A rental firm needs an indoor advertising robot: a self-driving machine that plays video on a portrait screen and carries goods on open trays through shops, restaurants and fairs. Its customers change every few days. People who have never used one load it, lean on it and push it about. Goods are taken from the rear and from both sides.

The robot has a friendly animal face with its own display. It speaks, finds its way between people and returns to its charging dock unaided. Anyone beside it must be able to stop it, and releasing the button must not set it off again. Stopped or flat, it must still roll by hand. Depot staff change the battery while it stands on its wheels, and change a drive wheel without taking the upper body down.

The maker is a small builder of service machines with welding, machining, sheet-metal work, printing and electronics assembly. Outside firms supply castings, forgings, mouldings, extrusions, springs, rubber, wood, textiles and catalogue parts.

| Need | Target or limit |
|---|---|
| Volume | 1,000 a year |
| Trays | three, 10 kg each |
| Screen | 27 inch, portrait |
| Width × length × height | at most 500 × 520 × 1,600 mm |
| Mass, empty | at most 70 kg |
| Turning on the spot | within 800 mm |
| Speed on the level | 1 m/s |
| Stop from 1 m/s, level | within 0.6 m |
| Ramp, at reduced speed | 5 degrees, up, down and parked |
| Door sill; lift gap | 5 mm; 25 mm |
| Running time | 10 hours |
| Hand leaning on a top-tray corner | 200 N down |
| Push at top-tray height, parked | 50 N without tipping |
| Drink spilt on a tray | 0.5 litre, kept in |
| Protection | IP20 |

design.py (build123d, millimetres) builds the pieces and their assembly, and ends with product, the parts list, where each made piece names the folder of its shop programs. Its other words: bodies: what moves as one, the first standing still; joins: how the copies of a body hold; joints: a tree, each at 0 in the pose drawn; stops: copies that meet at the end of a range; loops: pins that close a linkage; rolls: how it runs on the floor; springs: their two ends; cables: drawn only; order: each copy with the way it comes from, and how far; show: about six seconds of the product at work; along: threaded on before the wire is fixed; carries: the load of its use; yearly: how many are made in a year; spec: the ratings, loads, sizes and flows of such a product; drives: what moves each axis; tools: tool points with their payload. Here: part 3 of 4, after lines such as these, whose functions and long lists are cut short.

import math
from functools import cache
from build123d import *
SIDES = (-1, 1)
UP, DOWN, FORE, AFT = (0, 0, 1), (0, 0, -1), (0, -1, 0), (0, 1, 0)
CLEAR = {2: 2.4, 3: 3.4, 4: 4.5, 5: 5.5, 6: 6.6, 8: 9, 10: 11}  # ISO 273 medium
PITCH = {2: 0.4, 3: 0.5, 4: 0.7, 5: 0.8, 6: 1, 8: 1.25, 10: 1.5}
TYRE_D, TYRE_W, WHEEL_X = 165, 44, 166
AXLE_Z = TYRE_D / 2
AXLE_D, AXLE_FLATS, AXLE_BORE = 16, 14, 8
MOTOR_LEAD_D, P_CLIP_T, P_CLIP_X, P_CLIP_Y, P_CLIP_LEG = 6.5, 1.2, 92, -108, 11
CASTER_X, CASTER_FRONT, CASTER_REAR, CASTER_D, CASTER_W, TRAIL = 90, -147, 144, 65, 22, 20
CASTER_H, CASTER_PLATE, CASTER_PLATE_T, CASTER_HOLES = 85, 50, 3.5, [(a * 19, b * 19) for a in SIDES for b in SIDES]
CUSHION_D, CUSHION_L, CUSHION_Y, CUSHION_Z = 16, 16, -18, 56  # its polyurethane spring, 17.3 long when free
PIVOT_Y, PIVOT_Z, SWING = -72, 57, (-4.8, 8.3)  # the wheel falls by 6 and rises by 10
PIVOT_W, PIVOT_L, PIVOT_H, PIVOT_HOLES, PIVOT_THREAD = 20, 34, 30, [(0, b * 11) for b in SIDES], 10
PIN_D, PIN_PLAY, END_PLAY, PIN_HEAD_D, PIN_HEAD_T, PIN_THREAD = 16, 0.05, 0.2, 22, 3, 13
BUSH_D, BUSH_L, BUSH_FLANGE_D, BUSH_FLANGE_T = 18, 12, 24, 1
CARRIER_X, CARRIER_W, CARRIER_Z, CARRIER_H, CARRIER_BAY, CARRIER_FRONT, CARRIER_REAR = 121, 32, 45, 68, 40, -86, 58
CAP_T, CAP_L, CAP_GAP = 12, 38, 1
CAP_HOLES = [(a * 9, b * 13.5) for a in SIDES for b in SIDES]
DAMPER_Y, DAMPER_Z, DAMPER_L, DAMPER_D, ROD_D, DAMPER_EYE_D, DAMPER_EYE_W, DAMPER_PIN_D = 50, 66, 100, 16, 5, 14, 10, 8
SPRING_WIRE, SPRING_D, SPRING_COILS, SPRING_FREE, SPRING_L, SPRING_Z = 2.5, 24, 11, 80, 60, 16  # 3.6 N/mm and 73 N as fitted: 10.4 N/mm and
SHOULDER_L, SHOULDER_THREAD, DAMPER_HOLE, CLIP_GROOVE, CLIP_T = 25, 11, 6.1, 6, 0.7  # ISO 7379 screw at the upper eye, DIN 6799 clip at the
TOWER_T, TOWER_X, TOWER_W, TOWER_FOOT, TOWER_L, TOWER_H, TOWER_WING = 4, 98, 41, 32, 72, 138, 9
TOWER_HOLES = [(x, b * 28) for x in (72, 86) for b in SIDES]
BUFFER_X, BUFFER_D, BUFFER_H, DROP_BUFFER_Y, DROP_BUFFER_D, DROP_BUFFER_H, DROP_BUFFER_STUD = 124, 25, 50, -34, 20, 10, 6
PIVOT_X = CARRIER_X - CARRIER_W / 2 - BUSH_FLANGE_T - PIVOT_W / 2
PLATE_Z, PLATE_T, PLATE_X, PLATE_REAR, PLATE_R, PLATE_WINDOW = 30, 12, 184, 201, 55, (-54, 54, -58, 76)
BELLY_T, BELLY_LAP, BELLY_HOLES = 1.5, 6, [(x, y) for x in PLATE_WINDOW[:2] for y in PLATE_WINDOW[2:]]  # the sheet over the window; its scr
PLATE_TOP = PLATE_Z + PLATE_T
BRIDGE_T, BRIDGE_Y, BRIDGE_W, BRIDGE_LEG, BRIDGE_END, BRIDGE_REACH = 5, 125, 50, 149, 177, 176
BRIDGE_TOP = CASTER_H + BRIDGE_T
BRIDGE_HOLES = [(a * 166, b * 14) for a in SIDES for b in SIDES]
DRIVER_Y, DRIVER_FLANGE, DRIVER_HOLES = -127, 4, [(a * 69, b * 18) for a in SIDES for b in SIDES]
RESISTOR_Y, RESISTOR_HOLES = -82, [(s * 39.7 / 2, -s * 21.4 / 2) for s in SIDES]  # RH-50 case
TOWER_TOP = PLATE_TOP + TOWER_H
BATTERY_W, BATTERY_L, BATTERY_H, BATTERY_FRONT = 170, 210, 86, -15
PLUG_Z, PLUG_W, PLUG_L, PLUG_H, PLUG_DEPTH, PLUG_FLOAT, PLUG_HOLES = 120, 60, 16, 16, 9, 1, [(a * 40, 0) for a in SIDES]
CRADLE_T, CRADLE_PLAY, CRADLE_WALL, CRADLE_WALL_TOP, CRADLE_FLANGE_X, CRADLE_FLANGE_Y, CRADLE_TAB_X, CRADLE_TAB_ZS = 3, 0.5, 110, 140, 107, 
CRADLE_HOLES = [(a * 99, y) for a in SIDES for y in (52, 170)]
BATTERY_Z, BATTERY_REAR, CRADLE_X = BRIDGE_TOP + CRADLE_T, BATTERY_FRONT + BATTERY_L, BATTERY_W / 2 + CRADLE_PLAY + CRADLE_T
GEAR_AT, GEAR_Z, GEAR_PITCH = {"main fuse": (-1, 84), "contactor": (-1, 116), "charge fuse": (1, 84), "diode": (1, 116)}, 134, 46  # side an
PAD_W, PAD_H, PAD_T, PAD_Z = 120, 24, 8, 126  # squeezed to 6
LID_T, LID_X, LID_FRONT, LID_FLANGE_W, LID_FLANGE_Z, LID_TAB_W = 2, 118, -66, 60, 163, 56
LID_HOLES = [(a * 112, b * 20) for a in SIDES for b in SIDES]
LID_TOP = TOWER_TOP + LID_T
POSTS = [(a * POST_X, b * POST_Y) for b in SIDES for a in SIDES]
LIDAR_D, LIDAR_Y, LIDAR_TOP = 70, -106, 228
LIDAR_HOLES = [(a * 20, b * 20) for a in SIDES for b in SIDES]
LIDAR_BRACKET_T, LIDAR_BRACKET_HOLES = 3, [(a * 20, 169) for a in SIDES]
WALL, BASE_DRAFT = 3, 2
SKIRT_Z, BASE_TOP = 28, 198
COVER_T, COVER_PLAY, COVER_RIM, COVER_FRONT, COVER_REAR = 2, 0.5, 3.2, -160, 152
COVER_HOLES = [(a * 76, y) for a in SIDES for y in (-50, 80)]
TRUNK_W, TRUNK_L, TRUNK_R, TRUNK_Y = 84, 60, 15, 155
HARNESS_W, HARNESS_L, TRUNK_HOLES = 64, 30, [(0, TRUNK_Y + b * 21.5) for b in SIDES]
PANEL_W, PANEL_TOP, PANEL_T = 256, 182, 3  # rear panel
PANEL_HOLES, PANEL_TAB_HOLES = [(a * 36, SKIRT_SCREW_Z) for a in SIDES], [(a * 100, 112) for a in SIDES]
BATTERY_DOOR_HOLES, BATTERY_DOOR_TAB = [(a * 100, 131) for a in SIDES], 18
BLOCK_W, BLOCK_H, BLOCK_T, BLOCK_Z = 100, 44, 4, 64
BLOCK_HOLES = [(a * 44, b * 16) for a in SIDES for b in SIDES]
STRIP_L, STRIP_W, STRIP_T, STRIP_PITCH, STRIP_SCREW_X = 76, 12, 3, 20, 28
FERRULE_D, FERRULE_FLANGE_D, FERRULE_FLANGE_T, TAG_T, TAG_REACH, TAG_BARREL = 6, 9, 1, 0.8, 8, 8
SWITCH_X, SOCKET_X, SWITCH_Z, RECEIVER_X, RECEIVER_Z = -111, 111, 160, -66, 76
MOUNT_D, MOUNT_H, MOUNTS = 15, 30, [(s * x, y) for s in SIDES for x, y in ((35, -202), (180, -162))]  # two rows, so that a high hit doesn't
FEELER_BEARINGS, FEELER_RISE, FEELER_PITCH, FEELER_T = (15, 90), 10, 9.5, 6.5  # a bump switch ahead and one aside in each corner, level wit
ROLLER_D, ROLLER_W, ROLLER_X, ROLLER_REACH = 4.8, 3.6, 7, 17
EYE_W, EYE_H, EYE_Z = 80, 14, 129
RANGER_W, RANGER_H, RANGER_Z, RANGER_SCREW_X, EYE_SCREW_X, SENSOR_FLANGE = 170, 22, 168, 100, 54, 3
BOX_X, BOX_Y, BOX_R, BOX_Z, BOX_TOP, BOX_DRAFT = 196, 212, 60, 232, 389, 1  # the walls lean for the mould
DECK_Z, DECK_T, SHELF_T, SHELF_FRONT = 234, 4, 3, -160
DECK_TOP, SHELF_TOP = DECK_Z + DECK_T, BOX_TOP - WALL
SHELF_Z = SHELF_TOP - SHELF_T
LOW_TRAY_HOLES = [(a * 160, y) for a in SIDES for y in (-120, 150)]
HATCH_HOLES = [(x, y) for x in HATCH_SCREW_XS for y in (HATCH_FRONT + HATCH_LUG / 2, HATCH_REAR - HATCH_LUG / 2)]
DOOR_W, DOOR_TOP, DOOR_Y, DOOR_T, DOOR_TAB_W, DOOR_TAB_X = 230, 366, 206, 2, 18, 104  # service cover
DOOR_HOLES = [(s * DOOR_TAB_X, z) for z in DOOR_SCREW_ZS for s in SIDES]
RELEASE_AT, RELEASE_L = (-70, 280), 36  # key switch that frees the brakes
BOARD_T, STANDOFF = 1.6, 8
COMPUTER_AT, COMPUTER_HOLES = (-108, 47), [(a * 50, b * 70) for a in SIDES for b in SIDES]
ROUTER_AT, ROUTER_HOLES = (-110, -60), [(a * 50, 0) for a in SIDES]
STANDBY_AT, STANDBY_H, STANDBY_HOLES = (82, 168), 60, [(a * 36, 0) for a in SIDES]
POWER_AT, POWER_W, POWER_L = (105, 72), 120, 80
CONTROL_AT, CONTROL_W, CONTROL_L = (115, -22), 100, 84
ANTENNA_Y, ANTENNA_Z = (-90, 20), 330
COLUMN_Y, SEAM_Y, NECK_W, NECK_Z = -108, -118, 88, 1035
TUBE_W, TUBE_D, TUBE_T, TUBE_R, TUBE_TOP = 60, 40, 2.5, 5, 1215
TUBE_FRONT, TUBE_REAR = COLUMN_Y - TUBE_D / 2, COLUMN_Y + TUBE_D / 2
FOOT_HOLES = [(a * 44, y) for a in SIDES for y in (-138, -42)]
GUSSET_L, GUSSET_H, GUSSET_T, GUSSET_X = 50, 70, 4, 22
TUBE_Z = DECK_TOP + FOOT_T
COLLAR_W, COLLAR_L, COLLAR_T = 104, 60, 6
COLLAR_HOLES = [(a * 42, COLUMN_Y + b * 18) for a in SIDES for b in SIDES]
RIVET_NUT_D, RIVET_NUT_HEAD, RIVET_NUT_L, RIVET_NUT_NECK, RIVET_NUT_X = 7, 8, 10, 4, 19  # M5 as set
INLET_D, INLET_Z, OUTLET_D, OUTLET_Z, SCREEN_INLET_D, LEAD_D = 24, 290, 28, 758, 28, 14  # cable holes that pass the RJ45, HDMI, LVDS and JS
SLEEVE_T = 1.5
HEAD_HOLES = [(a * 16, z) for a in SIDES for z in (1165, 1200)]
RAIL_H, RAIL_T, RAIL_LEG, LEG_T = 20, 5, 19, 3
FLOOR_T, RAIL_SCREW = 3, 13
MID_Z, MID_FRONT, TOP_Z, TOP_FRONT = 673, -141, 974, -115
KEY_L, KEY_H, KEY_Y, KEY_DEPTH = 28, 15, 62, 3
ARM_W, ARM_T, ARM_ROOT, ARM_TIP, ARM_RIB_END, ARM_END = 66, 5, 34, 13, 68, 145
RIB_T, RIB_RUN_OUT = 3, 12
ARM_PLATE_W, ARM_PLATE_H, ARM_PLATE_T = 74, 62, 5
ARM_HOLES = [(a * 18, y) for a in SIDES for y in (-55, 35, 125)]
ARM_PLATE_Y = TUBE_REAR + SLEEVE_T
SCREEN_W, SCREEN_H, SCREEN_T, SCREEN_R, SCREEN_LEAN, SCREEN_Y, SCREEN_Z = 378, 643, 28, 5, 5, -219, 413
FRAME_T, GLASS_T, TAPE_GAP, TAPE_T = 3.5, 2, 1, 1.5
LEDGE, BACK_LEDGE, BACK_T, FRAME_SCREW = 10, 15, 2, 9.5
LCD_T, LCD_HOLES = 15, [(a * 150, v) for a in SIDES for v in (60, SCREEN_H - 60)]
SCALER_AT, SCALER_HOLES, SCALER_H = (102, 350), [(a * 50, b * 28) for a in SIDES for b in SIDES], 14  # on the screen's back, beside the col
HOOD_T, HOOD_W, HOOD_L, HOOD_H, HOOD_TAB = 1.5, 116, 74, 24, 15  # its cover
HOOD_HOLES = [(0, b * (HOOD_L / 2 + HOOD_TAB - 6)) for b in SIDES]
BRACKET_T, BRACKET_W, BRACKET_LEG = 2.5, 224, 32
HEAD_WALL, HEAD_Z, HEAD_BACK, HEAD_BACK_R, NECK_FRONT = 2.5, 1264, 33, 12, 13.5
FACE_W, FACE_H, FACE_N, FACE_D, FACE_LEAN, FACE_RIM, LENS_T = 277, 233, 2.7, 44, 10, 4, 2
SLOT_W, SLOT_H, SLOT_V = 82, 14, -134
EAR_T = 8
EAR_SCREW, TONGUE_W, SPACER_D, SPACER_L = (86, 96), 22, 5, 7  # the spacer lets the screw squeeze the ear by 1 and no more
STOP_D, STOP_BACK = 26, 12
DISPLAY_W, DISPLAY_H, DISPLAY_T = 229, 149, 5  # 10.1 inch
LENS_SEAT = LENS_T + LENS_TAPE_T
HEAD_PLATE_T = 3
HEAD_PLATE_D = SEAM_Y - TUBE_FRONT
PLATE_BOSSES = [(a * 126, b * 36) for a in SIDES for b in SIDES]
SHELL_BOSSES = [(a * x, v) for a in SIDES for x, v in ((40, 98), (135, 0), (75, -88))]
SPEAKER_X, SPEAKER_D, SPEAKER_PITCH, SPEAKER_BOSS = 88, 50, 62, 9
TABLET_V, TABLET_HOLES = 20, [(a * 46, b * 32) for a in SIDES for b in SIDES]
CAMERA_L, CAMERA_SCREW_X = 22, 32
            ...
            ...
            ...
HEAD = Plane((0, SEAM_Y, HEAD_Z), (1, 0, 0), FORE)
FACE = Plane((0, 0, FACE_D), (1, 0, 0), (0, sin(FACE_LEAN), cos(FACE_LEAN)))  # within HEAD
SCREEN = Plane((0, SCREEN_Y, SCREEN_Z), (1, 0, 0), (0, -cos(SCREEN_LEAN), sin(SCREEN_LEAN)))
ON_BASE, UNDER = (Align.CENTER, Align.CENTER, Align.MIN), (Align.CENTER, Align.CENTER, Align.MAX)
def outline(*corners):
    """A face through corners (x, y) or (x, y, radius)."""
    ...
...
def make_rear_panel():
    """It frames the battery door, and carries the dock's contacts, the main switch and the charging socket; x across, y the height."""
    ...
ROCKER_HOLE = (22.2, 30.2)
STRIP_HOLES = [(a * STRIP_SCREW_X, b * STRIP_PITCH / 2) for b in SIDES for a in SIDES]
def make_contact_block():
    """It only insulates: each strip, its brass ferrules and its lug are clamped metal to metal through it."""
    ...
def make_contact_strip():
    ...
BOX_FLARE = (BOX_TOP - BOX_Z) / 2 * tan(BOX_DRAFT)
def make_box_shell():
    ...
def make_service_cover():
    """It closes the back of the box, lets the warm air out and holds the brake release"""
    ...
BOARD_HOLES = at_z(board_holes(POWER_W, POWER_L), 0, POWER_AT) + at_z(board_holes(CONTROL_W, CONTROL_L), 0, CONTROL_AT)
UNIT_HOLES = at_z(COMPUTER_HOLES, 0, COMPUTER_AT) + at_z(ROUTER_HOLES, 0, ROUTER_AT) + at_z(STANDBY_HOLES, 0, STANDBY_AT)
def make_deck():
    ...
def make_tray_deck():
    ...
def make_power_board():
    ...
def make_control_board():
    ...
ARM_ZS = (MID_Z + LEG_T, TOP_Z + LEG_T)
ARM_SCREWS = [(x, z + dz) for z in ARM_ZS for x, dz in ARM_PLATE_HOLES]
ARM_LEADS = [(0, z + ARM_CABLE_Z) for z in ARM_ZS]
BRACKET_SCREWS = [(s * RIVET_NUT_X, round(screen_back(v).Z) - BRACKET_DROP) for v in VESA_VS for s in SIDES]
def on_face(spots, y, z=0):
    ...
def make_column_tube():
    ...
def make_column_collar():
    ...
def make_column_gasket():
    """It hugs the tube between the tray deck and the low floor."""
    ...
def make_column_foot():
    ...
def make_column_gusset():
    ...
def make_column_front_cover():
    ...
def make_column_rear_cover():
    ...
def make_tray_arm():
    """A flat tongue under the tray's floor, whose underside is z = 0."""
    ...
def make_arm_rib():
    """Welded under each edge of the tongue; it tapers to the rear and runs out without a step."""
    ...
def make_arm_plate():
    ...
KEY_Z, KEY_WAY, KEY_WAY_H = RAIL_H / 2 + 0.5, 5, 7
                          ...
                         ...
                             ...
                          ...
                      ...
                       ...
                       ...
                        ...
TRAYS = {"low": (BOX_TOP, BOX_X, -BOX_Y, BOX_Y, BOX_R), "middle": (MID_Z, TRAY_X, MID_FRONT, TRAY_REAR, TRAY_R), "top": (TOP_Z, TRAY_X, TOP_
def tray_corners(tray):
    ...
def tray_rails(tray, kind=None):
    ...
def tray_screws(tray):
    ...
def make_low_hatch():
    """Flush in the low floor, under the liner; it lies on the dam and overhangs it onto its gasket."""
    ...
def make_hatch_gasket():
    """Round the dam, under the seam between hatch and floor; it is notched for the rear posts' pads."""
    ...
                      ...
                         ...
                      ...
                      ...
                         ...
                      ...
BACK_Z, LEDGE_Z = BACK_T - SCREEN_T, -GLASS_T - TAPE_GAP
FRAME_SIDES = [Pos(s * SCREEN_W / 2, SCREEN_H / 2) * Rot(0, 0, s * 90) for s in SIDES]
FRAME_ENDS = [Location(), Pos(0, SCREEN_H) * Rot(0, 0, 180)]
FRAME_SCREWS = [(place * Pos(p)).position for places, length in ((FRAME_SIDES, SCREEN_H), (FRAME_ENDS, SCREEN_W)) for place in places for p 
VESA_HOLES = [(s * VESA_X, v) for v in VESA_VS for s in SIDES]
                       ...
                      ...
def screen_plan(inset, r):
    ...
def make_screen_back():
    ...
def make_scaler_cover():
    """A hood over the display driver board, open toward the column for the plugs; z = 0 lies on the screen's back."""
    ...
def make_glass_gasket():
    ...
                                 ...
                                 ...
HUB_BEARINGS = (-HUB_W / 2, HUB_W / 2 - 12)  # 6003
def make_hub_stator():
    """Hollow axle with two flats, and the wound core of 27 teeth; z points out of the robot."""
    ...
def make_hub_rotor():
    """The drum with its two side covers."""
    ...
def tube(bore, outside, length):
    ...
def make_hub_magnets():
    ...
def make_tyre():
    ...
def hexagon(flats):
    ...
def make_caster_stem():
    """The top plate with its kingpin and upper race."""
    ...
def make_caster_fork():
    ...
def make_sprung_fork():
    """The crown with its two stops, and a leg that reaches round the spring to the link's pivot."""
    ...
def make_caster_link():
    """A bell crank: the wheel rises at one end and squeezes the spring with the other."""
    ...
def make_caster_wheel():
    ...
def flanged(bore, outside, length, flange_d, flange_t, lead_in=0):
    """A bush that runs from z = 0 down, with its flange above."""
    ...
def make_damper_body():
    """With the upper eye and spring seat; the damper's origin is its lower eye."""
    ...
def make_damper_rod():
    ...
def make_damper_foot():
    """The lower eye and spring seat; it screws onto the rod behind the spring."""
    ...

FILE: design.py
def make_damper_screw():
    """z = 0 is its shoulder, which bears on the tower."""
    r = (DAMPER_PIN_D - 0.03) / 2
    with BuildPart() as piece:
        add(turned((0, -SHOULDER_THREAD), (3, -SHOULDER_THREAD), (3, 0), (r, 0), (r, SHOULDER_L), (6.5, SHOULDER_L), (6.5, SHOULDER_L + 5.5), (0, SHOULDER_L + 5.5)))
        extrude(level(SHOULDER_L + 5.5) * hexagon(4), -3, mode=Mode.SUBTRACT)
    return piece.part


def make_damper_pin():
    """z = 0 lies under its head."""
    r, groove = (DAMPER_PIN_D - 0.05) / 2, -CARRIER_W - END_PLAY
    with BuildPart() as pin:
        add(turned((0, groove - 3), (r - 0.5, groove - 3), (r, groove - 2.5), (r, groove - CLIP_T - 0.05), (CLIP_GROOVE / 2, groove - CLIP_T - 0.05), (CLIP_GROOVE / 2, groove), (r, groove), (r, 0), (7, 0), (7, 3), (0, 3)))
    return pin.part


def make_damper_clip():
    with BuildPart() as clip:
        add(turned((CLIP_GROOVE / 2, 0), (CLIP_GROOVE, 0), (CLIP_GROOVE, CLIP_T), (CLIP_GROOVE / 2, CLIP_T)))
        add(block(0, CLIP_GROOVE, -2.6, 2.6, 0, CLIP_T), mode=Mode.SUBTRACT)
    return clip.part


def make_drop_buffer():
    with BuildPart() as bobbin:
        Cylinder(DROP_BUFFER_D / 2, DROP_BUFFER_H, align=ON_BASE)
        Cylinder(3, DROP_BUFFER_STUD, align=UNDER)
    return bobbin.part


def buffer(d, height, thread, both_ends=False):
    """A rubber bobbin with a tapped plate on top, or at both ends."""
    with BuildPart() as bobbin:
        Cylinder(d / 2, height, align=ON_BASE)
        drill([(0, 0, height)], DOWN, thread, 8)
        if both_ends:
            drill([(0, 0, 0)], UP, thread, 8)
    return bobbin.part


def unit(w, l, h, holes, d, flange=None, sockets=()):
    """A boxed unit w x l x h on a flange (w, l, thickness) with fixing holes, and its sockets as blocks."""
    with BuildPart() as box:
        extrude(pad(w, l, min(3, w / 4, l / 4)), h)
        if flange:
            extrude(pad(*flange[:2], 2), flange[2])
        for socket in sockets:
            add(block(*socket))
        if holes:
            drill(at_z(holes, 0), UP, d, flange[2] if flange else h)
    return box.part


def make_battery():
    """Its origin lies under the middle of its front face."""
    with BuildPart() as battery:
        add(block(-BATTERY_W / 2, BATTERY_W / 2, 0, BATTERY_L, 0, BATTERY_H))
        fillet(battery.edges(), 3)
        extrude(across(0) * pad(PLUG_W + 0.4, PLUG_L + 0.4, 3, (0, PLUG_Z - BATTERY_Z)), PLUG_DEPTH, dir=AFT, mode=Mode.SUBTRACT)  # its shrouded socket
        extrude(along(0) * outline(*[(BATTERY_L - y, BATTERY_H - z) for y, z in ((0, 34), (18, 34), (18, 6), (4, 6), (4, 14), (0, 14))]), 45, both=True, mode=Mode.SUBTRACT)  # its grip
    return battery.part


def make_battery_plug():
    """It floats in its flange on the box's front wall, and the pack finds its nose as it slides in."""
    nose = CRADLE_T + CRADLE_PLAY + PLUG_DEPTH
    with BuildPart() as plug:
        add(unit(PLUG_W, PLUG_L, PLUG_H, PLUG_HOLES, CLEAR[3], (2 * PLUG_HOLES[1][0] + 10, PLUG_L, 3)))
        extrude(pad(PLUG_W, PLUG_L, 3), -nose)
        chamfer(plug.faces().sort_by(Axis.Z)[0].edges(), 2)
    return plug.part


DRIVER_W, DRIVER_H, MOTOR_SOCKET_Y, MOTOR_SOCKET_Z = 126, 38, -33, 18
DRIVER_SOCKETS = {"plus": (-56, 24), "minus": (-43, 24), "signal": (56, -4), "brake": (-56, -4), "chopper plus": (43, 24), "chopper minus": (56, 24)}


def make_motor_driver():
    sockets = [(x - 6, x + 6, y - 10, y + 10, 30, DRIVER_H) for x, y in DRIVER_SOCKETS.values()]
    sockets += [(-DRIVER_W / 2 - 6, DRIVER_W / 2 + 6, MOTOR_SOCKET_Y - 8, MOTOR_SOCKET_Y + 8, MOTOR_SOCKET_Z - 5, MOTOR_SOCKET_Z + 5)]
    with BuildPart() as driver:
        add(unit(DRIVER_W, 97, 31, DRIVER_HOLES, CLEAR[4], (150, 97, DRIVER_FLANGE), sockets))
        add([block(x - 2, x + 2, -49, 0, 23, 31) for x in range(-36, 37, 9)], mode=Mode.SUBTRACT)
    return driver.part


GEAR_H = {"contactor": 30, "main fuse": 22, "charge fuse": 18, "diode": 14}


def gear(kind):
    return unit(34, 30, GEAR_H[kind], GEAR_HOLES, CLEAR[4], (GEAR_PITCH + 11, 14, 3))


def make_main_switch():
    w, h = ROCKER_HOLE[0] / 2 - 0.1, ROCKER_HOLE[1] / 2 - 0.1
    with BuildPart() as switch:
        add([block(-w, w, -h, h, -24, 0), block(-w - 2, w + 2, -h - 2, h + 2, 0, 2)])
        extrude(along(0) * outline((2 - h, 2), (h - 2, 2), (h - 2, 5), (0, 3)), w - 2, both=True)
        for s in SIDES:
            extrude(along(0) * outline((s * h, -PANEL_T), (s * (h + 0.6), -PANEL_T), (s * h, -9)), 3, both=True)
    return switch.part


def make_charge_socket():
    with BuildPart() as socket:
        add(turned((0, -16), (6, -16), (6, -10), (8, -10), (8, 0), (9.5, 0), (9.5, 2), (7.5, 2), (7.5, 6), (6, 6), (6, -3), (0, -3)))
    return socket.part


def make_dock_receiver():
    with BuildPart() as receiver:
        add(turned((0, -16), (6, -16), (6, -10), (8, -10), (8, 0), (9.5, 0), (9.5, 2), (7, 2), (7, 6, 3), (0, 6)))
    return receiver.part


def make_release_switch():
    with BuildPart() as switch:
        add(turned((0, -RELEASE_L), (7.4, -RELEASE_L), (7.4, -12), (8, -12), (8, 0), (9.5, 0), (9.5, 2), (7, 2), (7, 7), (0, 7)))
        add(block(-0.8, 0.8, -4, 4, 1, 7), mode=Mode.SUBTRACT)  # keyway
    return switch.part


def make_strip_lug():
    with BuildPart() as lug:
        extrude(panel(-3.5, TAG_REACH + 2.5, -3.5, 3.5, 3), TAG_T)
        add(cone((TAG_REACH, 0, 0), UP, 4, 4, TAG_BARREL))
        drill([(0, 0, 0)], UP, 3.2, TAG_T)
    return lug.part


def make_stop_button():
    with BuildPart() as button:
        add(turned((0, -34), (7, -34), (7, -12), (8, -12), (8, 0), (9.5, 0), (9.5, 1.5), (5, 1.5), (5, 3), (STOP_D / 2, 3), (STOP_D / 2, 5.5, 1.5), (0, 6.5)))
    return button.part


def nut(d, flats, height):
    with BuildPart() as piece:
        extrude(hexagon(flats), height)
        drill([(0, 0, 0)], UP, d, height)
    return piece.part


def make_bump_switch():
    """The bumper holds the roller 17 from the holes: it is free at 19.3 and switches at 14.5."""
    roller = (ROLLER_X, ROLLER_D / 2 - ROLLER_REACH)
    with BuildPart() as switch:
        extrude(panel(-10, 10, -7.3, 2.9), FEELER_T / 2, both=True)
        extrude(folded([(-8, -7), (-8, -9), roller], 0.4, 0.5), ROLLER_W / 2, both=True)
        add(cone((*roller, -ROLLER_W / 2), UP, ROLLER_D, ROLLER_D, ROLLER_W))
        drill([(b * FEELER_PITCH / 2, 0, -FEELER_T / 2) for b in SIDES], UP, CLEAR[2], FEELER_T)
    return switch.part


def make_p_clip():
    """Its leg lies on z = 0 with the screw at the origin; the lead runs along y, and snaps in and out by hand."""
    r = MOTOR_LEAD_D / 2 + P_CLIP_T
    with BuildPart() as clip:
        add([block(-5, P_CLIP_LEG, -5, 5, 0, 2 * P_CLIP_T), cone((P_CLIP_LEG, -5, r), AFT, 2 * r, 2 * r, 10)])
        drill([(P_CLIP_LEG, -5, r)], AFT, MOTOR_LEAD_D, 10)
        add(block(P_CLIP_LEG - 2.5, P_CLIP_LEG + 2.5, -5, 5, r, 2 * r), mode=Mode.SUBTRACT)
        drill([(0, 0, 0)], UP, CLEAR[3], 2 * P_CLIP_T)
    return clip.part


def make_lidar():
    top, r = LIDAR_TOP - LID_TOP, LIDAR_D / 2
    with BuildPart() as lidar:
        add(turned((0, 0), (r - 2, 0), (r - 2, top - 27), (r - 6, top - 27), (r - 6, top - 22), (r, top - 22, 2), (r, top, 3), (0, top)))
        add(block(-7, 7, r - 6, r + 3, 2, 11))
        drill(at_z(LIDAR_HOLES, 0), UP, 3, 8)
    return lidar.part


def window_sensor(w, h, screw_x, nose):
    """A sensor behind the bezel: its flange lies on the bosses, its face looks through the opening."""
    with BuildPart() as sensor:
        extrude(pad(2 * screw_x + 10, h, 3), -SENSOR_FLANGE)
        extrude(pad(w - 1, h - 1, 4), nose)
        extrude(pad(w, h + 6, 4), -16)
        drill([(s * screw_x, 0, 0) for s in SIDES], DOWN, CLEAR[3], SENSOR_FLANGE)
        drill([(x * w / 3, 0, nose) for x in (-1, 0, 1)], DOWN, h - 6, 0.6)
    return sensor.part

def make_computer():
    with BuildPart() as computer:
        add(unit(124, 124, 50, COMPUTER_HOLES, CLEAR[4], (124, 152, 2), [(61, 66, y - 7, y + 7, 22, 38) for y in range(-50, 51, 20)]))
        add(tube(24, 70, 6).moved(Pos(0, 0, 44)), mode=Mode.SUBTRACT)  # fan
    return computer.part


def make_lcd():
    with BuildPart() as lcd:
        extrude(screen_plan(FRAME_T + 0.5, 1), -GLASS_T)
        extrude(screen_plan(LEDGE + 2, 1), -LCD_T)
        add([cone((x, v, -LCD_T), DOWN, 10, 10, -LCD_T - BACK_Z) for x, v in LCD_HOLES])
        drill(at_z(LCD_HOLES, BACK_Z), UP, 4, 8)
    return lcd.part


def circuit(holes, height):
    """A bought board with its parts as one block."""
    x, y = holes[-1]
    return unit(2 * x - 10, 2 * y + 6, height, holes, 3.2, (2 * x + 8, 2 * y + 8, BOARD_T))


def make_face_display():
    with BuildPart() as display:
        extrude(pad(DISPLAY_W, DISPLAY_H, 2), -DISPLAY_T)
    return display.part


def make_chin_camera():
    with BuildPart() as camera:
        extrude(pad(SLOT_W - 1, SLOT_H - 1, SLOT_H / 2 - 1), CAMERA_L)
        drill([(s * CAMERA_SCREW_X, 0, 0) for s in SIDES], UP, 2, 6)
        drill([(x, 0, CAMERA_L) for x in (-22, 0, 22)], DOWN, 5, 0.6)
    return camera.part


def make_speaker():
    r = SPEAKER_D / 2
    with BuildPart() as speaker:
        add(turned((0, 0), (8, 0), (r - 2, 1 - SPEAKER_BOSS), (r - 2, -SPEAKER_BOSS), (r, -SPEAKER_BOSS), (r, 2), (15, 8), (15, 16), (0, 16)))
        extrude((pad(10, SPEAKER_PITCH + 9, 4) - pad(12, SPEAKER_D - 4)).faces(), 1.5, dir=UP)
        drill([(0, b * SPEAKER_PITCH / 2, 0) for b in SIDES], UP, CLEAR[3], 1.5)
    return speaker.part


def make_tray_key():
    with BuildPart() as key:
        with BuildSketch():
            SlotOverall(KEY_L, KEY_H)
        extrude(amount=KEY_DEPTH + 1)
        fillet(key.faces().sort_by(Axis.Z)[-1].edges(), 0.8)
    return key.part


@cache
def screw(standard):
    """A standard screw by its name; the origin is the face that bears on the work, the shank points to -z."""
    kind, size = standard.split()
    d, length = map(float, size.lstrip("M").split("x"))
    r = d / 2
    cap = {2: 1.9, 4: 3.5, 5: 4.25, 6: 5}.get(d, 0)
    head = {"ISO4762": [(r, 0), (cap, 0), (cap, d), (0, d)],
            "ISO7380": [(r, 0), (0.95 * d if d < 6 else 0.875 * d, 0), (0.95 * d if d < 6 else 0.875 * d, 0.1 * d), (0.75 * d, 0.35 * d), (0.4 * d, 0.55 * d), (0, 0.55 * d)],
            "ISO10642": [(r, -0.62 * d), (1.12 * d, 0), (0, 0)],
            "TAPPING": [(r, 0), (0.95 * d, 0), (0.95 * d, 0.48 * d), (0.62 * d, 0.83 * d), (0, 0.83 * d)]}[kind]
    tip = [(0.1 * d, -length), (r, 0.8 * d - length)] if kind == "TAPPING" else [(r - 0.12 * d, -length), (r, 0.12 * d - length)]
    with BuildPart() as piece:
        add(turned((0, -length), *tip, *head))
        extrude(level(head[-1][1]) * hexagon(0.6 * d), -0.35 * d, mode=Mode.SUBTRACT)
    return piece.part


def grommet(d, wall):
    """For a hole of d in a wall that lies from z = 0 down."""
    r, bore = d / 2, d / 2 - min(2, d / 8)
    with BuildPart() as ring:
        add(turned((bore, 1), (r + 0.8, 1), (r + 0.8, 0), (r, 0), (r, -wall), (r + 0.5, -wall), (r, -wall - 1), (bore, -wall - 1)))
    return ring.part


def clinch_nut(d, shank, body, height):
    with BuildPart() as piece:
        add(turned((d / 2, -0.9), (shank / 2, -0.9), (shank / 2, 0), (body / 2, 0), (body / 2, height), (d / 2, height)))
    return piece.part


def make_insert():
    with BuildPart() as insert:
        add(turned((1.5, -WALL), (INSERT_D / 2, -WALL), (INSERT_D / 2, 0), (1.5, 0)))
    return insert.part


def make_rivet_nut():
    """Its small head lies flush; the bulge that setting raises behind the wall is left out"""
    r, head = RIVET_NUT_D / 2, RIVET_NUT_HEAD / 2
    with BuildPart() as piece:
        add(turned((2.8, 0), (head, 0), (r, r - head), (r, -RIVET_NUT_L), (2.5, -RIVET_NUT_L), (2.5, -RIVET_NUT_NECK), (2.8, -RIVET_NUT_NECK)))
    return piece.part


def make_ear_spacer():
    with BuildPart() as spacer:
        add(turned((1.6, 0), (SPACER_D / 2, 0), (SPACER_D / 2, SPACER_L), (5, SPACER_L), (5, SPACER_L + 1), (1.6, SPACER_L + 1)))
    return spacer.part


def make_deck_grommet():
    def ring(out): return (pad(HARNESS_W + 2 * out, HARNESS_L + 2 * out, 10 + out) - pad(HARNESS_W - 4, HARNESS_L - 4, 8)).faces()[0]
    with BuildPart() as edging:
        extrude(ring(0), DECK_T, dir=UP)
        extrude(level(DECK_T) * ring(2), 1.5, dir=UP)
        extrude(ring(0.6), 1, dir=DOWN)
    return edging.part


# ---------------------------------------------------------------- places: the first of each pair is on the robot's right, at -x
TOWERS = [Pos(s * BUFFER_X, 0) * Rot(0, 0, 90 - s * 90) for s in SIDES]
WHEELS = [m * Pos(WHEEL_X - BUFFER_X, 0, AXLE_Z) * Rot(0, 90, 0) * Rot(0, 0, 90) for m in TOWERS]
PIVOTS = [Pos(s * PIVOT_X, PIVOT_Y, PLATE_TOP) * Rot(0, 0, 90 - s * 90) for s in SIDES]
CASTERS = [(s * CASTER_X, y) for y in (CASTER_FRONT, CASTER_REAR) for s in SIDES]
DAMPERS = [Pos(s * CARRIER_X, DAMPER_Y, DAMPER_Z) for s in SIDES]
DAMPER_MOUNTS = [Location(Plane((s * (TOWER_X + TOWER_T), DAMPER_Y, DAMPER_Z + DAMPER_L), z_dir=(s, 0, 0))) for s in SIDES]
DAMPER_PINS = [Location(Plane((s * (CARRIER_X + CARRIER_W / 2), DAMPER_Y, DAMPER_Z), FORE, (s, 0, 0))) for s in SIDES]
PLUG = Plane((0, BATTERY_FRONT - CRADLE_PLAY - CRADLE_T, PLUG_Z), (1, 0, 0), FORE)
CAP_Z = AXLE_Z - AXLE_FLATS / 2 - CAP_T
BOARD_Z = DECK_TOP + STANDOFF
REAR = Plane((0, PLATE_REAR + PANEL_T, 0), (-1, 0, 0), AFT)  # the rear panel's outer face: y is the height
HEAD_PLATE = HEAD.offset(HEAD_PLATE_D)
TABLET_D, SCALER_Z = HEAD_PLATE_D + HEAD_PLATE_T - STANDOFF, BACK_Z - STANDOFF
SENSORS = BEZEL.offset(-2)
DOOR = across(DOOR_Y + DOOR_T)
RELEASE = Plane((RELEASE_AT[0], DOOR_Y + DOOR_T, RELEASE_AT[1]), (-1, 0, 0), AFT)
STRIP_SCREWS = moved(STRIP_HOLES, 0, BLOCK_Z)
LUGS = [Location(Plane((b * STRIP_SCREW_X, REAR.origin.Y - FERRULE_FLANGE_T, BLOCK_Z + b * STRIP_PITCH / 2), (-b, 0, 0), FORE)) for b in SIDES]  # minus below, plus above
STRIP_NUTS = [lug * Pos(x, 0, z) for lug in LUGS for x, z in ((0, TAG_T), (2 * STRIP_SCREW_X, 0))]
EAR_SCREWS = [(s * EAR_SCREW[0], EAR_SCREW[1]) for s in SIDES]


def on(plane, spots, z=0, way=1):
    """Places on a plane's points; their z points along its normal, or against it."""
    return facing([plane.from_local_coords((p[0], p[1], z)) for p in spots], plane.z_dir * way)


def upward(spots, z): return on(Plane.XY, spots, z)
def downward(spots, z): return on(Plane.XY, spots, z, -1)


# Every screw: its standard and its places. Machine screws are bought with a patch of thread locker
SCREWS = {
    "Cap screw": ("ISO4762 M5x25", downward([p for s in SIDES for p in moved(CAP_HOLES, s * CARRIER_X, 0)], CAP_Z)),
    "Caster screw": ("ISO7380 M5x8", downward([p for caster in CASTERS for p in moved(CASTER_HOLES, *caster)], CASTER_H - CASTER_PLATE_T)),
    "Pin screw": ("ISO10642 M6x20", [p * Pos(-PIVOT_W / 2, 0, PIVOT_RISE) * Rot(0, -90, 0) for p in PIVOTS]),
    "Pivot block screw": ("ISO10642 M6x20", downward([p for s in SIDES for p in moved(PIVOT_HOLES, s * PIVOT_X, PIVOT_Y)], PLATE_Z)),
    "Buffer screw": ("ISO7380 M6x10", upward([(s * BUFFER_X, 0) for s in SIDES], TOWER_TOP)),
    "Tower screw": ("ISO7380 M4x16", downward([(s * x, y) for s in SIDES for x, y in TOWER_HOLES], PLATE_Z)),
    "Post foot screw": ("ISO7380 M8x16", downward(POSTS, BRIDGE_TOP - BRIDGE_T)),
    "Clip screw": ("ISO7380 M3x6", upward(P_CLIP_HOLES, BRIDGE_TOP + 2 * P_CLIP_T)),
    "Bridge screw": ("ISO4762 M6x12", upward([p for s in SIDES for p in moved(BRIDGE_HOLES, 0, s * BRIDGE_Y)], PLATE_TOP + BRIDGE_T)),
    "Battery box screw": ("ISO7380 M4x6", upward(CRADLE_HOLES, LID_TOP)),
    "Driver screw": ("ISO7380 M4x8", upward(moved(DRIVER_HOLES, 0, DRIVER_Y), BRIDGE_TOP + DRIVER_FLANGE)),
    "Switchgear screw": ("ISO7380 M4x6", [p for seat in GEAR.values() for p in on(seat, GEAR_HOLES, 3)]),
    "Panel screw": ("ISO7380 M4x12", on(REAR, PANEL_HOLES)),
    "Panel tab screw": ("ISO7380 M4x8", on(REAR, PANEL_TAB_HOLES)),
    "Battery door screw": ("ISO7380 M4x8", on(REAR, BATTERY_DOOR_HOLES)),
    "Block screw": ("ISO7380 M3x8", on(REAR, moved(BLOCK_HOLES, 0, BLOCK_Z), BLOCK_T)),
    "Strip screw": ("ISO10642 M3x16", on(REAR, STRIP_SCREWS, BLOCK_T + STRIP_T)),
    "Lidar screw": ("ISO7380 M3x8", downward(moved(LIDAR_HOLES, 0, LIDAR_Y), LID_TOP - LIDAR_BRACKET_T)),
    "Lidar bracket screw": ("ISO7380 M3x6", facing(on_face(LIDAR_BRACKET_HOLES, LID_FRONT - LIDAR_BRACKET_T), FORE)),
    "Lid screw": ("ISO7380 M4x6", upward(LID_HOLES, LID_TOP)),
    "Plug screw": ("ISO7380 M3x6", on(PLUG, PLUG_HOLES, 3)),
    "Resistor screw": ("ISO7380 M3x8", upward(moved(RESISTOR_HOLES, 0, RESISTOR_Y), PLATE_TOP + 2.5)),
    "Belly screw": ("ISO7380 M3x6", upward(BELLY_HOLES, PLATE_TOP + BELLY_T)),
    "Bump switch screw": ("ISO4762 M2x20", upward(FEELER_HOLES, PLATE_TOP + FEELER_RISE + FEELER_T)),
    "Mount screw": ("ISO7380 M4x16", downward(MOUNTS, PLATE_Z)),
    "Bumper screw": ("ISO7380 M4x8", upward(MOUNTS, PLATE_TOP + MOUNT_H + 2.5)),
    "Sensor screw": ("TAPPING 2.9x9.5", on(SENSORS, [(s * x, z) for x, z in ((RANGER_SCREW_X, RANGER_Z), (EYE_SCREW_X, EYE_Z)) for s in SIDES], -SENSOR_FLANGE, -1)),
    "Bezel screw": ("ISO7380 M3x6", facing([p + WINDOW_OUT * BEZEL_WALL for p in WINDOW_SCREWS], WINDOW_OUT)),
    "Skirt screw": ("ISO7380 M4x12", [Location(Plane(p, z_dir=out)) for p, out in skirt_screws()]),
    "Shell screw": ("ISO7380 M3x6", facing(SHELL_SCREWS, SHELL_OUT)),
    "Cover screw": ("ISO10642 M3x8", upward(COVER_HOLES, BASE_TOP)),
    "Trunk screw": ("TAPPING 2.9x13", upward(TRUNK_HOLES, DECK_TOP)),
    "Board screw": ("ISO7380 M3x6", upward(BOARD_HOLES, BOARD_Z + BOARD_T)),
    "Unit screw": ("ISO7380 M4x6", upward(UNIT_HOLES, DECK_TOP + 2)),
    "Foot screw": ("ISO4762 M4x10", upward(FOOT_HOLES, TUBE_Z)),
    "Post top screw": ("ISO7380 M8x12", upward(POSTS, SHELF_TOP)),
    "Collar screw": ("ISO7380 M5x10", upward(COLLAR_HOLES, SHELF_TOP)),
    "Service cover screw": ("ISO7380 M3x6", on(DOOR, DOOR_HOLES, 0, -1)),
    "Rail screw": ("ISO10642 M3x6", facing([p for tray in TRAYS for p in tray_screws(tray)], DOWN)),
    "Low tray screw": ("ISO10642 M3x12", upward(LOW_TRAY_HOLES, BOX_TOP + LEG_T + FLOOR_T)),
    "Hatch screw": ("ISO10642 M3x12", upward(HATCH_HOLES, BOX_TOP + LEG_T + FLOOR_T)),
    "Arm screw": ("ISO7380 M5x16", facing(on_face(ARM_SCREWS, ARM_PLATE_Y + ARM_PLATE_T), AFT)),
    "Tray screw": ("ISO10642 M3x8", [p for z in ARM_ZS for p in upward(ARM_HOLES, z + FLOOR_T)]),
    "Bracket screw": ("ISO7380 M5x16", facing(on_face(BRACKET_SCREWS, TUBE_FRONT - SLEEVE_T - BRACKET_T), FORE)),
    "Scaler screw": ("ISO7380 M3x6", on(SCREEN, moved(SCALER_HOLES, *SCALER_AT), SCALER_Z - BOARD_T, -1)),
    "Scaler cover screw": ("ISO7380 M3x6", on(SCREEN, moved(HOOD_HOLES, *SCALER_AT), -SCREEN_T - HOOD_T, -1)),
    "Frame screw": ("ISO7380 M3x6", on(SCREEN, [(p.X, p.Y) for p in FRAME_SCREWS], -SCREEN_T, -1)),
    "Panel fixing screw": ("ISO7380 M4x8", on(SCREEN, LCD_HOLES, -SCREEN_T, -1)),
    "VESA screw": ("ISO7380 M4x8", on(SCREEN, VESA_HOLES, -SCREEN_T - BRACKET_T, -1)),
    "Camera screw": ("ISO4762 M2x8", on(HEAD_PLATE, [(s * CAMERA_SCREW_X, SLOT_V) for s in SIDES], 0, -1)),
    "Tablet screw": ("ISO7380 M3x6", on(HEAD, moved(TABLET_HOLES, 0, TABLET_V), TABLET_D - BOARD_T, -1)),
    "Head plate screw": ("TAPPING 2.9x13", on(HEAD_PLATE, PLATE_BOSSES, 0, -1)),
    "Head post screw": ("ISO7380 M5x12", facing(on_face(HEAD_HOLES, TUBE_FRONT + TUBE_T), AFT)),
    "Ear screw": ("TAPPING 2.9x16", on(HEAD, EAR_SCREWS, -SPACER_L - 1, -1)),
    "Speaker screw": ("TAPPING 2.9x9.5", on(HEAD, SPEAKER_SCREWS, SPEAKER_SEAT + 1.5)),
    "Head screw": ("TAPPING 2.9x13", on(HEAD, SHELL_BOSSES, -HEAD_WALL, -1)),
}


def each(shape, places):
    return [p * shape for p in places]


def screws(name):
    return each(screw(SCREWS[name][0]), SCREWS[name][1])


if __name__ == "__main__":
    head, screen, tray_floor = HEAD.location, SCREEN.location, LEG_T + FLOOR_T
    assembly = Compound(children=[
        Pos(0, 0, PLATE_Z) * make_bottom_plate(),  # Bottom plate-1
        Pos(0, 0, PLATE_TOP) * make_belly_sheet(),  # Belly sheet-1
        *each(make_suspension_tower(), [m * Pos(0, 0, PLATE_TOP) for m in TOWERS]),  # Suspension tower
        *each(buffer(BUFFER_D, BUFFER_H, 6), [m * Pos(0, 0, TOWER_TOP - TOWER_T - BUFFER_H) for m in TOWERS]),  # Bump buffer
        *each(make_pivot_block(), PIVOTS),  # Pivot block
        *each(make_pivot_pin(), [p * Pos(PIVOT_W / 2, 0, PIVOT_RISE) * Rot(0, 90, 0) for p in PIVOTS]),  # Pivot pin
        *each(make_wheel_carrier(), [Pos(s * CARRIER_X, 0, CARRIER_Z) for s in SIDES]),  # Wheel carrier
        *each(flanged(PIN_D, BUSH_D, BUSH_L - BUSH_FLANGE_T, BUSH_FLANGE_D, BUSH_FLANGE_T, LEAD_IN), [Pos(s * CARRIER_X + b * CARRIER_W / 2, PIVOT_Y, PIVOT_Z) * Rot(0, b * 90, 0) for s in SIDES for b in SIDES]),  # Pivot bush
        *each(make_damper_body(), DAMPERS),  # Damper body
        *each(make_damper_rod(), DAMPERS),  # Damper rod
        *each(make_damper_foot(), DAMPERS),  # Damper foot
        *each(make_suspension_spring(), [p * Pos(0, 0, SPRING_Z) for p in DAMPERS]),  # Suspension spring
        *each(make_damper_pin(), DAMPER_PINS),  # Damper pin
        *each(make_damper_clip(), [p * Pos(0, 0, -CARRIER_W - END_PLAY - CLIP_T) for p in DAMPER_PINS]),  # Damper clip
        *each(make_damper_screw(), DAMPER_MOUNTS),  # Damper screw
        *each(tube(DAMPER_PIN_D + 0.2, DAMPER_EYE_D, CARRIER_X - DAMPER_EYE_W / 2 - TOWER_X - TOWER_T), DAMPER_MOUNTS),  # Damper spacer
        *each(nut(6, 10, 7), [p * Pos(0, 0, -TOWER_T) * Rot(180, 0, 0) for p in DAMPER_MOUNTS]),  # Damper nut
        *each(make_drop_buffer(), upward([(s * CARRIER_X, DROP_BUFFER_Y) for s in SIDES], PLATE_TOP)),  # Drop buffer
        *each(make_axle_cap(), [Pos(s * CARRIER_X, 0, CAP_Z) for s in SIDES]),  # Axle cap
        *each(make_hub_stator(), WHEELS),  # Hub stator
        *each(tube(22, 56, 1.6), [w * Pos(0, 0, -8) for w in WHEELS]),  # Hub encoder
        *each(tube(44, 74, 14), [w * Pos(0, 0, 3) for w in WHEELS]),  # Hub brake
        *each(tube(17.04, 35, 10), [w * Pos(0, 0, z) for w in WHEELS for z in HUB_BEARINGS]),  # Hub bearing
        *each(make_hub_rotor(), WHEELS),  # Hub rotor
        *each(make_hub_magnets(), WHEELS),  # Hub magnets
        *each(make_tyre(), WHEELS),  # Tyre
        Pos(0, 0, PLATE_TOP) * make_caster_bridge(),  # Caster bridge-1
        Pos(0, 0, PLATE_TOP) * make_rear_bridge(),  # Rear bridge-1
        *each(make_p_clip(), [Pos(*p, BRIDGE_TOP) * Rot(0, 0, 90 - s * 90) for s, p in zip(SIDES, P_CLIP_HOLES)]),  # Motor lead clip
        *each(make_caster_stem(), [Pos(*p) for p in CASTERS[:2]]),  # Sprung caster stem
        *each(make_sprung_fork(), [Pos(*p) for p in CASTERS[:2]]),  # Sprung caster fork
        *each(make_caster_link(), [Pos(*p) for p in CASTERS[:2]]),  # Sprung caster link
        *each(tube(4, CUSHION_D, CUSHION_L), facing([(x, y + CUSHION_Y, CUSHION_Z) for x, y in CASTERS[:2]], FORE)),  # Sprung caster spring
        *each(make_caster_wheel(), [Pos(x, y + TRAIL, CASTER_D / 2) * Rot(0, 90, 0) for x, y in CASTERS[:2]]),  # Sprung caster wheel
        *each(make_caster_stem(), [Pos(*p) for p in CASTERS[2:]]),  # Caster stem
        *each(make_caster_fork(), [Pos(*p) for p in CASTERS[2:]]),  # Caster fork
        *each(make_caster_wheel(), [Pos(x, y + TRAIL, CASTER_D / 2) * Rot(0, 90, 0) for x, y in CASTERS[2:]]),  # Caster wheel
        *each(make_base_post(), [Pos(*p, BRIDGE_TOP) * Rot(0, 0, 105) for p in POSTS]),  # Base post
        make_battery_box(),  # Battery box-1
        Pos(0, BATTERY_FRONT, BATTERY_Z) * make_battery(),  # Battery-1
        across(PLATE_REAR + PANEL_T).location * make_battery_door(),  # Battery door-1
        across(PLATE_REAR).location * Pos(0, PAD_Z) * make_battery_pad(),  # Battery pad-1
        make_battery_lid(),  # Battery lid-1
        *each(tube(3, 4.2, BASE_TOP - COVER_T - TOWER_TOP), upward(COVER_HOLES, TOWER_TOP)),  # Cover standoff
        PLUG.location * make_battery_plug(),  # Battery plug-1
        make_lidar_bracket(),  # Lidar bracket-1
        Pos(0, LIDAR_Y, LID_TOP) * make_lidar(),  # Lidar-1
        Pos(0, RESISTOR_Y, PLATE_TOP) * unit(50, 15, 16, RESISTOR_HOLES, 3.2, (50, 29, 2.5), [(-35, 35, -1.5, 1.5, 6.5, 9.5)]),  # Brake resistor-1
        Pos(0, DRIVER_Y, BRIDGE_TOP) * make_motor_driver(),  # Motor driver-1
        GEAR["contactor"].location * gear("contactor"),  # Drive contactor-1
        GEAR["main fuse"].location * gear("main fuse"),  # Main fuse-1
        GEAR["charge fuse"].location * gear("charge fuse"),  # Charge fuse-1
        GEAR["diode"].location * gear("diode"),  # Dock diode-1
        across(PLATE_REAR + PANEL_T).location * make_rear_panel(),  # Rear panel-1
        REAR.location * Pos(0, BLOCK_Z) * make_contact_block(),  # Contact block-1
        *each(make_contact_strip(), [REAR.location * Pos(0, BLOCK_Z + b * STRIP_PITCH / 2, BLOCK_T) for b in SIDES]),  # Contact strip
        *each(flanged(3.2, FERRULE_D, BLOCK_T, FERRULE_FLANGE_D, FERRULE_FLANGE_T), on(REAR, STRIP_SCREWS, 0, -1)),  # Strip ferrule
        *each(make_strip_lug(), LUGS),  # Strip lug
        *each(nut(3, 5.5, 4), STRIP_NUTS),  # Strip nut
        REAR.location * Pos(-SWITCH_X, SWITCH_Z) * make_main_switch(),  # Main switch-1
        REAR.location * Pos(-SOCKET_X, SWITCH_Z) * make_charge_socket(),  # Charge socket-1
        REAR.location * Pos(-RECEIVER_X, RECEIVER_Z) * make_dock_receiver(),  # Dock receiver-1
        RELEASE.location * make_release_switch(),  # Brake release switch-1
        *each(nut(16, 19, 3), on(REAR, [(-SOCKET_X, SWITCH_Z), (-RECEIVER_X, RECEIVER_Z)], -PANEL_T - 3) + on(RELEASE, [(0, 0)], -DOOR_T - 3)),  # Socket nut
        *each(tube(2.2, 4.5, FEELER_RISE), upward(FEELER_HOLES, PLATE_TOP)),  # Switch spacer
        *each(make_bump_switch(), FEELERS),  # Bump switch
        *each(buffer(MOUNT_D, MOUNT_H, 4, True), upward(MOUNTS, PLATE_TOP)),  # Bumper mount
        make_bumper(),  # Bumper-1
        make_right_base_shell(),  # Right base shell-1
        make_left_base_shell(),  # Left base shell-1
        make_right_accent(),  # Right accent-1
        make_left_accent(),  # Left accent-1
        BEZEL.location * make_sensor_bezel(),  # Sensor bezel-1
        BEZEL.location * Pos(0, 0, PANE_SEAT) * make_sensor_pane(),  # Sensor pane-1
        SENSORS.location * Pos(0, RANGER_Z) * window_sensor(RANGER_W, RANGER_H, RANGER_SCREW_X, PANE_SEAT + 1),  # Obstacle sensor-1
        SENSORS.location * Pos(0, EYE_Z) * window_sensor(EYE_W, EYE_H, EYE_SCREW_X, PANE_SEAT + 1),  # Depth camera-1
        *each(make_insert(), facing(WINDOW_SCREWS, WINDOW_OUT)),  # Bezel insert
        Pos(0, 0, BASE_TOP - COVER_T) * make_top_cover(),  # Top cover-1
        make_cable_trunk(),  # Cable trunk-1
        Pos(0, 0, DECK_Z) * make_deck(),  # Deck-1
        Pos(0, TRUNK_Y, DECK_Z) * make_deck_grommet(),  # Deck grommet-1
        *each(tube(3, 4.2, DECK_T + STANDOFF), upward(BOARD_HOLES, DECK_Z)),  # Board standoff
        *each(make_box_post(), upward(POSTS, DECK_TOP)),  # Box post
        Pos(*POWER_AT, BOARD_Z) * make_power_board(),  # Power board-1
        Pos(*CONTROL_AT, BOARD_Z) * make_control_board(),  # Control board-1
        Pos(*COMPUTER_AT, DECK_TOP) * make_computer(),  # Navigation computer-1
        Pos(*ROUTER_AT, DECK_TOP) * unit(86, 56, 24, ROUTER_HOLES, CLEAR[4], (112, 56, 2)),  # Router-1
        Pos(*STANDBY_AT, DECK_TOP) * unit(60, 40, STANDBY_H, STANDBY_HOLES, CLEAR[4], (84, 40, 2)),  # Standby battery-1

        *each(unit(60, 16, 1, (), 0), [Location(Plane((WALL - BOX_X - BOX_FLARE + (ANTENNA_Z - BOX_Z) * tan(BOX_DRAFT), y, ANTENNA_Z), AFT, (cos(BOX_DRAFT), 0, -sin(BOX_DRAFT)))) for y in ANTENNA_Y]),  # Antenna
        Pos(0, 0, DECK_TOP) * make_column_foot(),  # Column foot-1
        Pos(0, COLUMN_Y, TUBE_Z) * make_column_tube(),  # Column tube-1
        *each(make_column_gusset(), [along(s * GUSSET_X - GUSSET_T / 2).location * Pos(TUBE_REAR, TUBE_Z) for s in SIDES]),  # Column gusset
        Pos(0, 0, SHELF_Z - COLLAR_T) * make_column_collar(),  # Column collar-1
        *each(make_rivet_nut(), facing(on_face(ARM_SCREWS, TUBE_REAR), AFT)),  # Arm nut
        *each(make_rivet_nut(), facing(on_face(BRACKET_SCREWS, TUBE_FRONT), FORE)),  # Bracket nut
        *each(grommet(INLET_D, TUBE_T), facing([(0, TUBE_REAR, INLET_Z)], AFT)),  # Inlet grommet
        *each(grommet(OUTLET_D, TUBE_T + SLEEVE_T), facing([(0, TUBE_FRONT - SLEEVE_T, OUTLET_Z)], FORE)),  # Outlet grommet
        *each(grommet(LEAD_D, TUBE_T + SLEEVE_T + ARM_PLATE_T), facing(on_face(ARM_LEADS[1:], ARM_PLATE_Y + ARM_PLATE_T), AFT)),  # Key lead grommet
        Pos(0, 0, SHELF_Z) * make_tray_deck(),  # Tray deck-1
        Pos(0, 0, SHELF_TOP) * make_column_gasket(),  # Column gasket-1
        make_box_shell(),  # Box shell-1
        DOOR.location * make_service_cover(),  # Service cover-1
        make_column_front_cover(),  # Column front cover-1
        make_column_rear_cover(),  # Column rear cover-1
        *each(make_tray_arm(), [Pos(0, 0, z) for z in ARM_ZS]),  # Tray arm
        *each(make_arm_rib(), [along(s * (ARM_W - RIB_T) / 2 - RIB_T / 2).location * Pos(0, z) for z in ARM_ZS for s in SIDES]),  # Arm rib
        *each(make_arm_plate(), [across(ARM_PLATE_Y + ARM_PLATE_T).location * Pos(0, z) for z in ARM_ZS]),  # Arm plate
        Pos(0, 0, BOX_TOP + LEG_T) * make_low_floor(),  # Low floor-1
        Pos(0, 0, BOX_TOP + LEG_T) * make_low_hatch(),  # Low hatch-1
        Pos(0, 0, BOX_TOP) * make_hatch_gasket(),  # Hatch gasket-1
        Pos(0, 0, MID_Z + LEG_T) * make_middle_floor(),  # Middle floor-1
        Pos(0, 0, TOP_Z + LEG_T) * make_top_floor(),  # Top floor-1
        Pos(0, 0, BOX_TOP + tray_floor) * make_low_liner(),  # Low liner-1
        Pos(0, 0, MID_Z + tray_floor) * make_middle_liner(),  # Middle liner-1
        Pos(0, 0, TOP_Z + tray_floor) * make_top_liner(),  # Top liner-1
        *each(make_low_side_rail(), tray_rails("low", "low side")),  # Low side rail
        *each(make_low_end_rail(), tray_rails("low", "low end")),  # Low end rail
        *each(make_middle_side_rail(), tray_rails("middle", "middle side")),  # Middle side rail
        *each(make_top_side_rail(), tray_rails("top", "top side")),  # Top side rail
        *each(make_rear_rail(), tray_rails("middle", "rear") + tray_rails("top", "rear")),  # Rear rail
        *each(make_front_rail(), tray_rails("middle", "front") + tray_rails("top", "front")),  # Front rail
        *each(make_low_corner(), tray_corners("low")),  # Low corner
        *each(make_tray_corner(), tray_corners("middle") + tray_corners("top")),  # Tray corner
        *each(make_tray_key(), [p * across(KEY_DEPTH).location * Pos(0, KEY_Z) for p in tray_rails("top", "top side")]),  # Tray key
        make_lower_screen_bracket(),  # Lower screen bracket-1
        make_upper_screen_bracket(),  # Upper screen bracket-1
        screen * Pos(0, 0, -SCREEN_T) * make_screen_back(),  # Screen back-1
        *each(clinch_nut(4, 5.4, 7.9, 2), on(SCREEN, VESA_HOLES, BACK_Z)),  # VESA nut
        *each(clinch_nut(3, 4.2, 6.3, 1.5), on(SCREEN, moved(HOOD_HOLES, *SCALER_AT), BACK_Z)),  # Scaler cover nut
        *each(grommet(SCREEN_INLET_D, BACK_T), on(SCREEN, [SCALER_AT], -SCREEN_T, -1)),  # Screen grommet
        *each(tube(3, 4.2, STANDOFF), on(SCREEN, moved(SCALER_HOLES, *SCALER_AT), BACK_Z, -1)),  # Scaler standoff
        screen * Pos(*SCALER_AT, SCALER_Z) * Rot(180, 0, 0) * circuit(SCALER_HOLES, SCALER_H),  # Display driver board-1
        screen * Pos(*SCALER_AT, -SCREEN_T) * Rot(180, 0, 0) * make_scaler_cover(),  # Scaler cover-1
        *each(make_frame_side(), [screen * p for p in FRAME_SIDES]),  # Frame side
        *each(make_frame_end(), [screen * p for p in FRAME_ENDS]),  # Frame end
        screen * Pos(0, 0, LEDGE_Z) * make_glass_gasket(),  # Glass gasket-1
        screen * make_lcd(),  # Advertising display-1
        head * make_head_front(),  # Head front-1
        head * FACE.location * Pos(0, 0, -LENS_SEAT) * make_lens_tape(),  # Lens tape-1
        head * FACE.location * Pos(0, 0, -LENS_T) * make_face_lens(),  # Face lens-1
        head * FACE.location * Pos(0, 0, -LENS_T) * make_face_display(),  # Face display-1
        HEAD_PLATE.location * make_head_plate(),  # Head plate-1
        *each(make_rivet_nut(), facing(on_face(HEAD_HOLES, TUBE_FRONT), AFT)),  # Head nut
        *each(tube(3, 4.2, STANDOFF), on(HEAD_PLATE, moved(TABLET_HOLES, 0, TABLET_V), HEAD_PLATE_T, -1)),  # Tablet standoff
        head * Pos(0, TABLET_V, TABLET_D) * Rot(0, 180, 0) * circuit(TABLET_HOLES, 12),  # Android board-1
        HEAD_PLATE.location * Pos(0, SLOT_V, HEAD_PLATE_T) * make_chin_camera(),  # Chin camera-1
        *each(make_ear(), [head * Pos(0, 0, -EAR_T / 2) * Rot(0, 90 - s * 90, 0) for s in SIDES]),  # Ear
        *each(make_ear_spacer(), on(HEAD, EAR_SCREWS, 0, -1)),  # Ear spacer
        head * make_head_rear(),  # Head rear-1
        *each(make_speaker(), [head * Pos(s * SPEAKER_X, 0, SPEAKER_SEAT) for s in SIDES]),  # Speaker
        head * STOP.location * make_stop_button(),  # Stop button-1
        head * STOP.location * Pos(0, 0, -HEAD_WALL - 3.15) * nut(16, 19, 3),  # Stop button nut-1
        *screws("Cap screw"),  # Cap screw
        *screws("Caster screw"),  # Caster screw
        *screws("Pin screw"),  # Pin screw
        *screws("Pivot block screw"),  # Pivot block screw
        *screws("Buffer screw"),  # Buffer screw
        *screws("Tower screw"),  # Tower screw
        *screws("Post foot screw"),  # Post foot screw
        *screws("Clip screw"),  # Clip screw
        *screws("Bridge screw"),  # Bridge screw
        *screws("Battery box screw"),  # Battery box screw
        *screws("Driver screw"),  # Driver screw
        *screws("Switchgear screw"),  # Switchgear screw
        *screws("Panel screw"),  # Panel screw
        *screws("Panel tab screw"),  # Panel tab screw
        *screws("Battery door screw"),  # Battery door screw
        *screws("Block screw"),  # Block screw
        *screws("Strip screw"),  # Strip screw
        *screws("Lidar screw"),  # Lidar screw
        *screws("Lidar bracket screw"),  # Lidar bracket screw
        *screws("Lid screw"),  # Lid screw
        *screws("Plug screw"),  # Plug screw
        *screws("Resistor screw"),  # Resistor screw
        *screws("Belly screw"),  # Belly screw
        *screws("Bump switch screw"),  # Bump switch screw
        *screws("Mount screw"),  # Mount screw
        *screws("Bumper screw"),  # Bumper screw
        *screws("Sensor screw"),  # Sensor screw
        *screws("Bezel screw"),  # Bezel screw
        *screws("Skirt screw"),  # Skirt screw
        *screws("Shell screw"),  # Shell screw
        *screws("Cover screw"),  # Cover screw
        *screws("Trunk screw"),  # Trunk screw
        *screws("Board screw"),  # Board screw
        *screws("Unit screw"),  # Unit screw
        *screws("Foot screw"),  # Foot screw
        *screws("Post top screw"),  # Post top screw
        *screws("Collar screw"),  # Collar screw
        *screws("Service cover screw"),  # Service cover screw
        *screws("Rail screw"),  # Rail screw
        *screws("Low tray screw"),  # Low tray screw
        *screws("Hatch screw"),  # Hatch screw
        *screws("Arm screw"),  # Arm screw
        *screws("Tray screw"),  # Tray screw
        *screws("Bracket screw"),  # Bracket screw
        *screws("Scaler screw"),  # Scaler screw
        *screws("Scaler cover screw"),  # Scaler cover screw
        *screws("Frame screw"),  # Frame screw
        *screws("Panel fixing screw"),  # Panel fixing screw
        *screws("VESA screw"),  # VESA screw
        *screws("Camera screw"),  # Camera screw
        *screws("Tablet screw"),  # Tablet screw
        *screws("Head plate screw"),  # Head plate screw
        *screws("Head post screw"),  # Head post screw
        *screws("Ear screw"),  # Ear screw
        *screws("Speaker screw"),  # Speaker screw
        *screws("Head screw"),  # Head screw
    ])


# ---------------------------------------------------------------- product
def copies(name, first=1, last=None):
    return [f"{name}-{k}" for k in range(first, (last or (len(SCREWS[name][1]) if name in SCREWS else first)) + 1)]


def share(name, k, count):
    """The k-th set of count copies."""
    return copies(name, k * count + 1, (k + 1) * count)


def made(material, finish, *names):
    return {n: {"folder": n.lower().replace(" ", "_"), "material": material, "finish": finish} for n in names}


def bought(what, finish, grams, *threads, **more):
    return {"bought": what, "finish": finish, "grams": grams, **({"threads": list(threads)} if threads else {}), **more}


def thread(d, start, end, male=False, pitch=None):
    return {"male": male, "d": d, "pitch": pitch or PITCH[d], "from": list(start), "to": list(end)}


def put(names, way=UP, travel=60, **more):
    return {"put": [names] if isinstance(names, str) else names, "from": list(way), "travel": travel, **more}


def drive_in(name, names=None):
    """Screws go in along their own axis."""
    names = names or copies(name)
    return put(names, Plane(SCREWS[name][1][int(names[0].rpartition("-")[2]) - 1]).z_dir, 30)


def group(name, first, *steps):
    return {"group": name, "steps": [{"put": [first] if isinstance(first, str) else first}, *steps]}


def lead(d, finish, *corners, start="chassis"):
    """A cable through corners, each rounded to a little over three diameters."""
    spots = [Vector(*c) for c in corners]
    ways = [(b - a).normalized() for a, b in zip(spots, spots[1:])]
    through = [(spots[0], ways[0])]
    for p, a, b in zip(spots[1:], ways, ways[1:]):
        reach = 3.3 * d * tan(a.get_angle(b) / 2)
        through += [(p - a * reach, a), (p + b * reach, b)]
    through = [t for t, after in zip(through, through[1:] + [(spots[-1], None)]) if (t[0] - after[0]).length > 0.5 or t is through[0]] + [(spots[-1], ways[-1])]
    return {"d": d, "finish": f"{finish} rubber", "through": [[start if k == 0 else "chassis", [round(v, 2) for v in p], [round(v, 3) for v in w]] for k, (p, w) in enumerate(through)]}
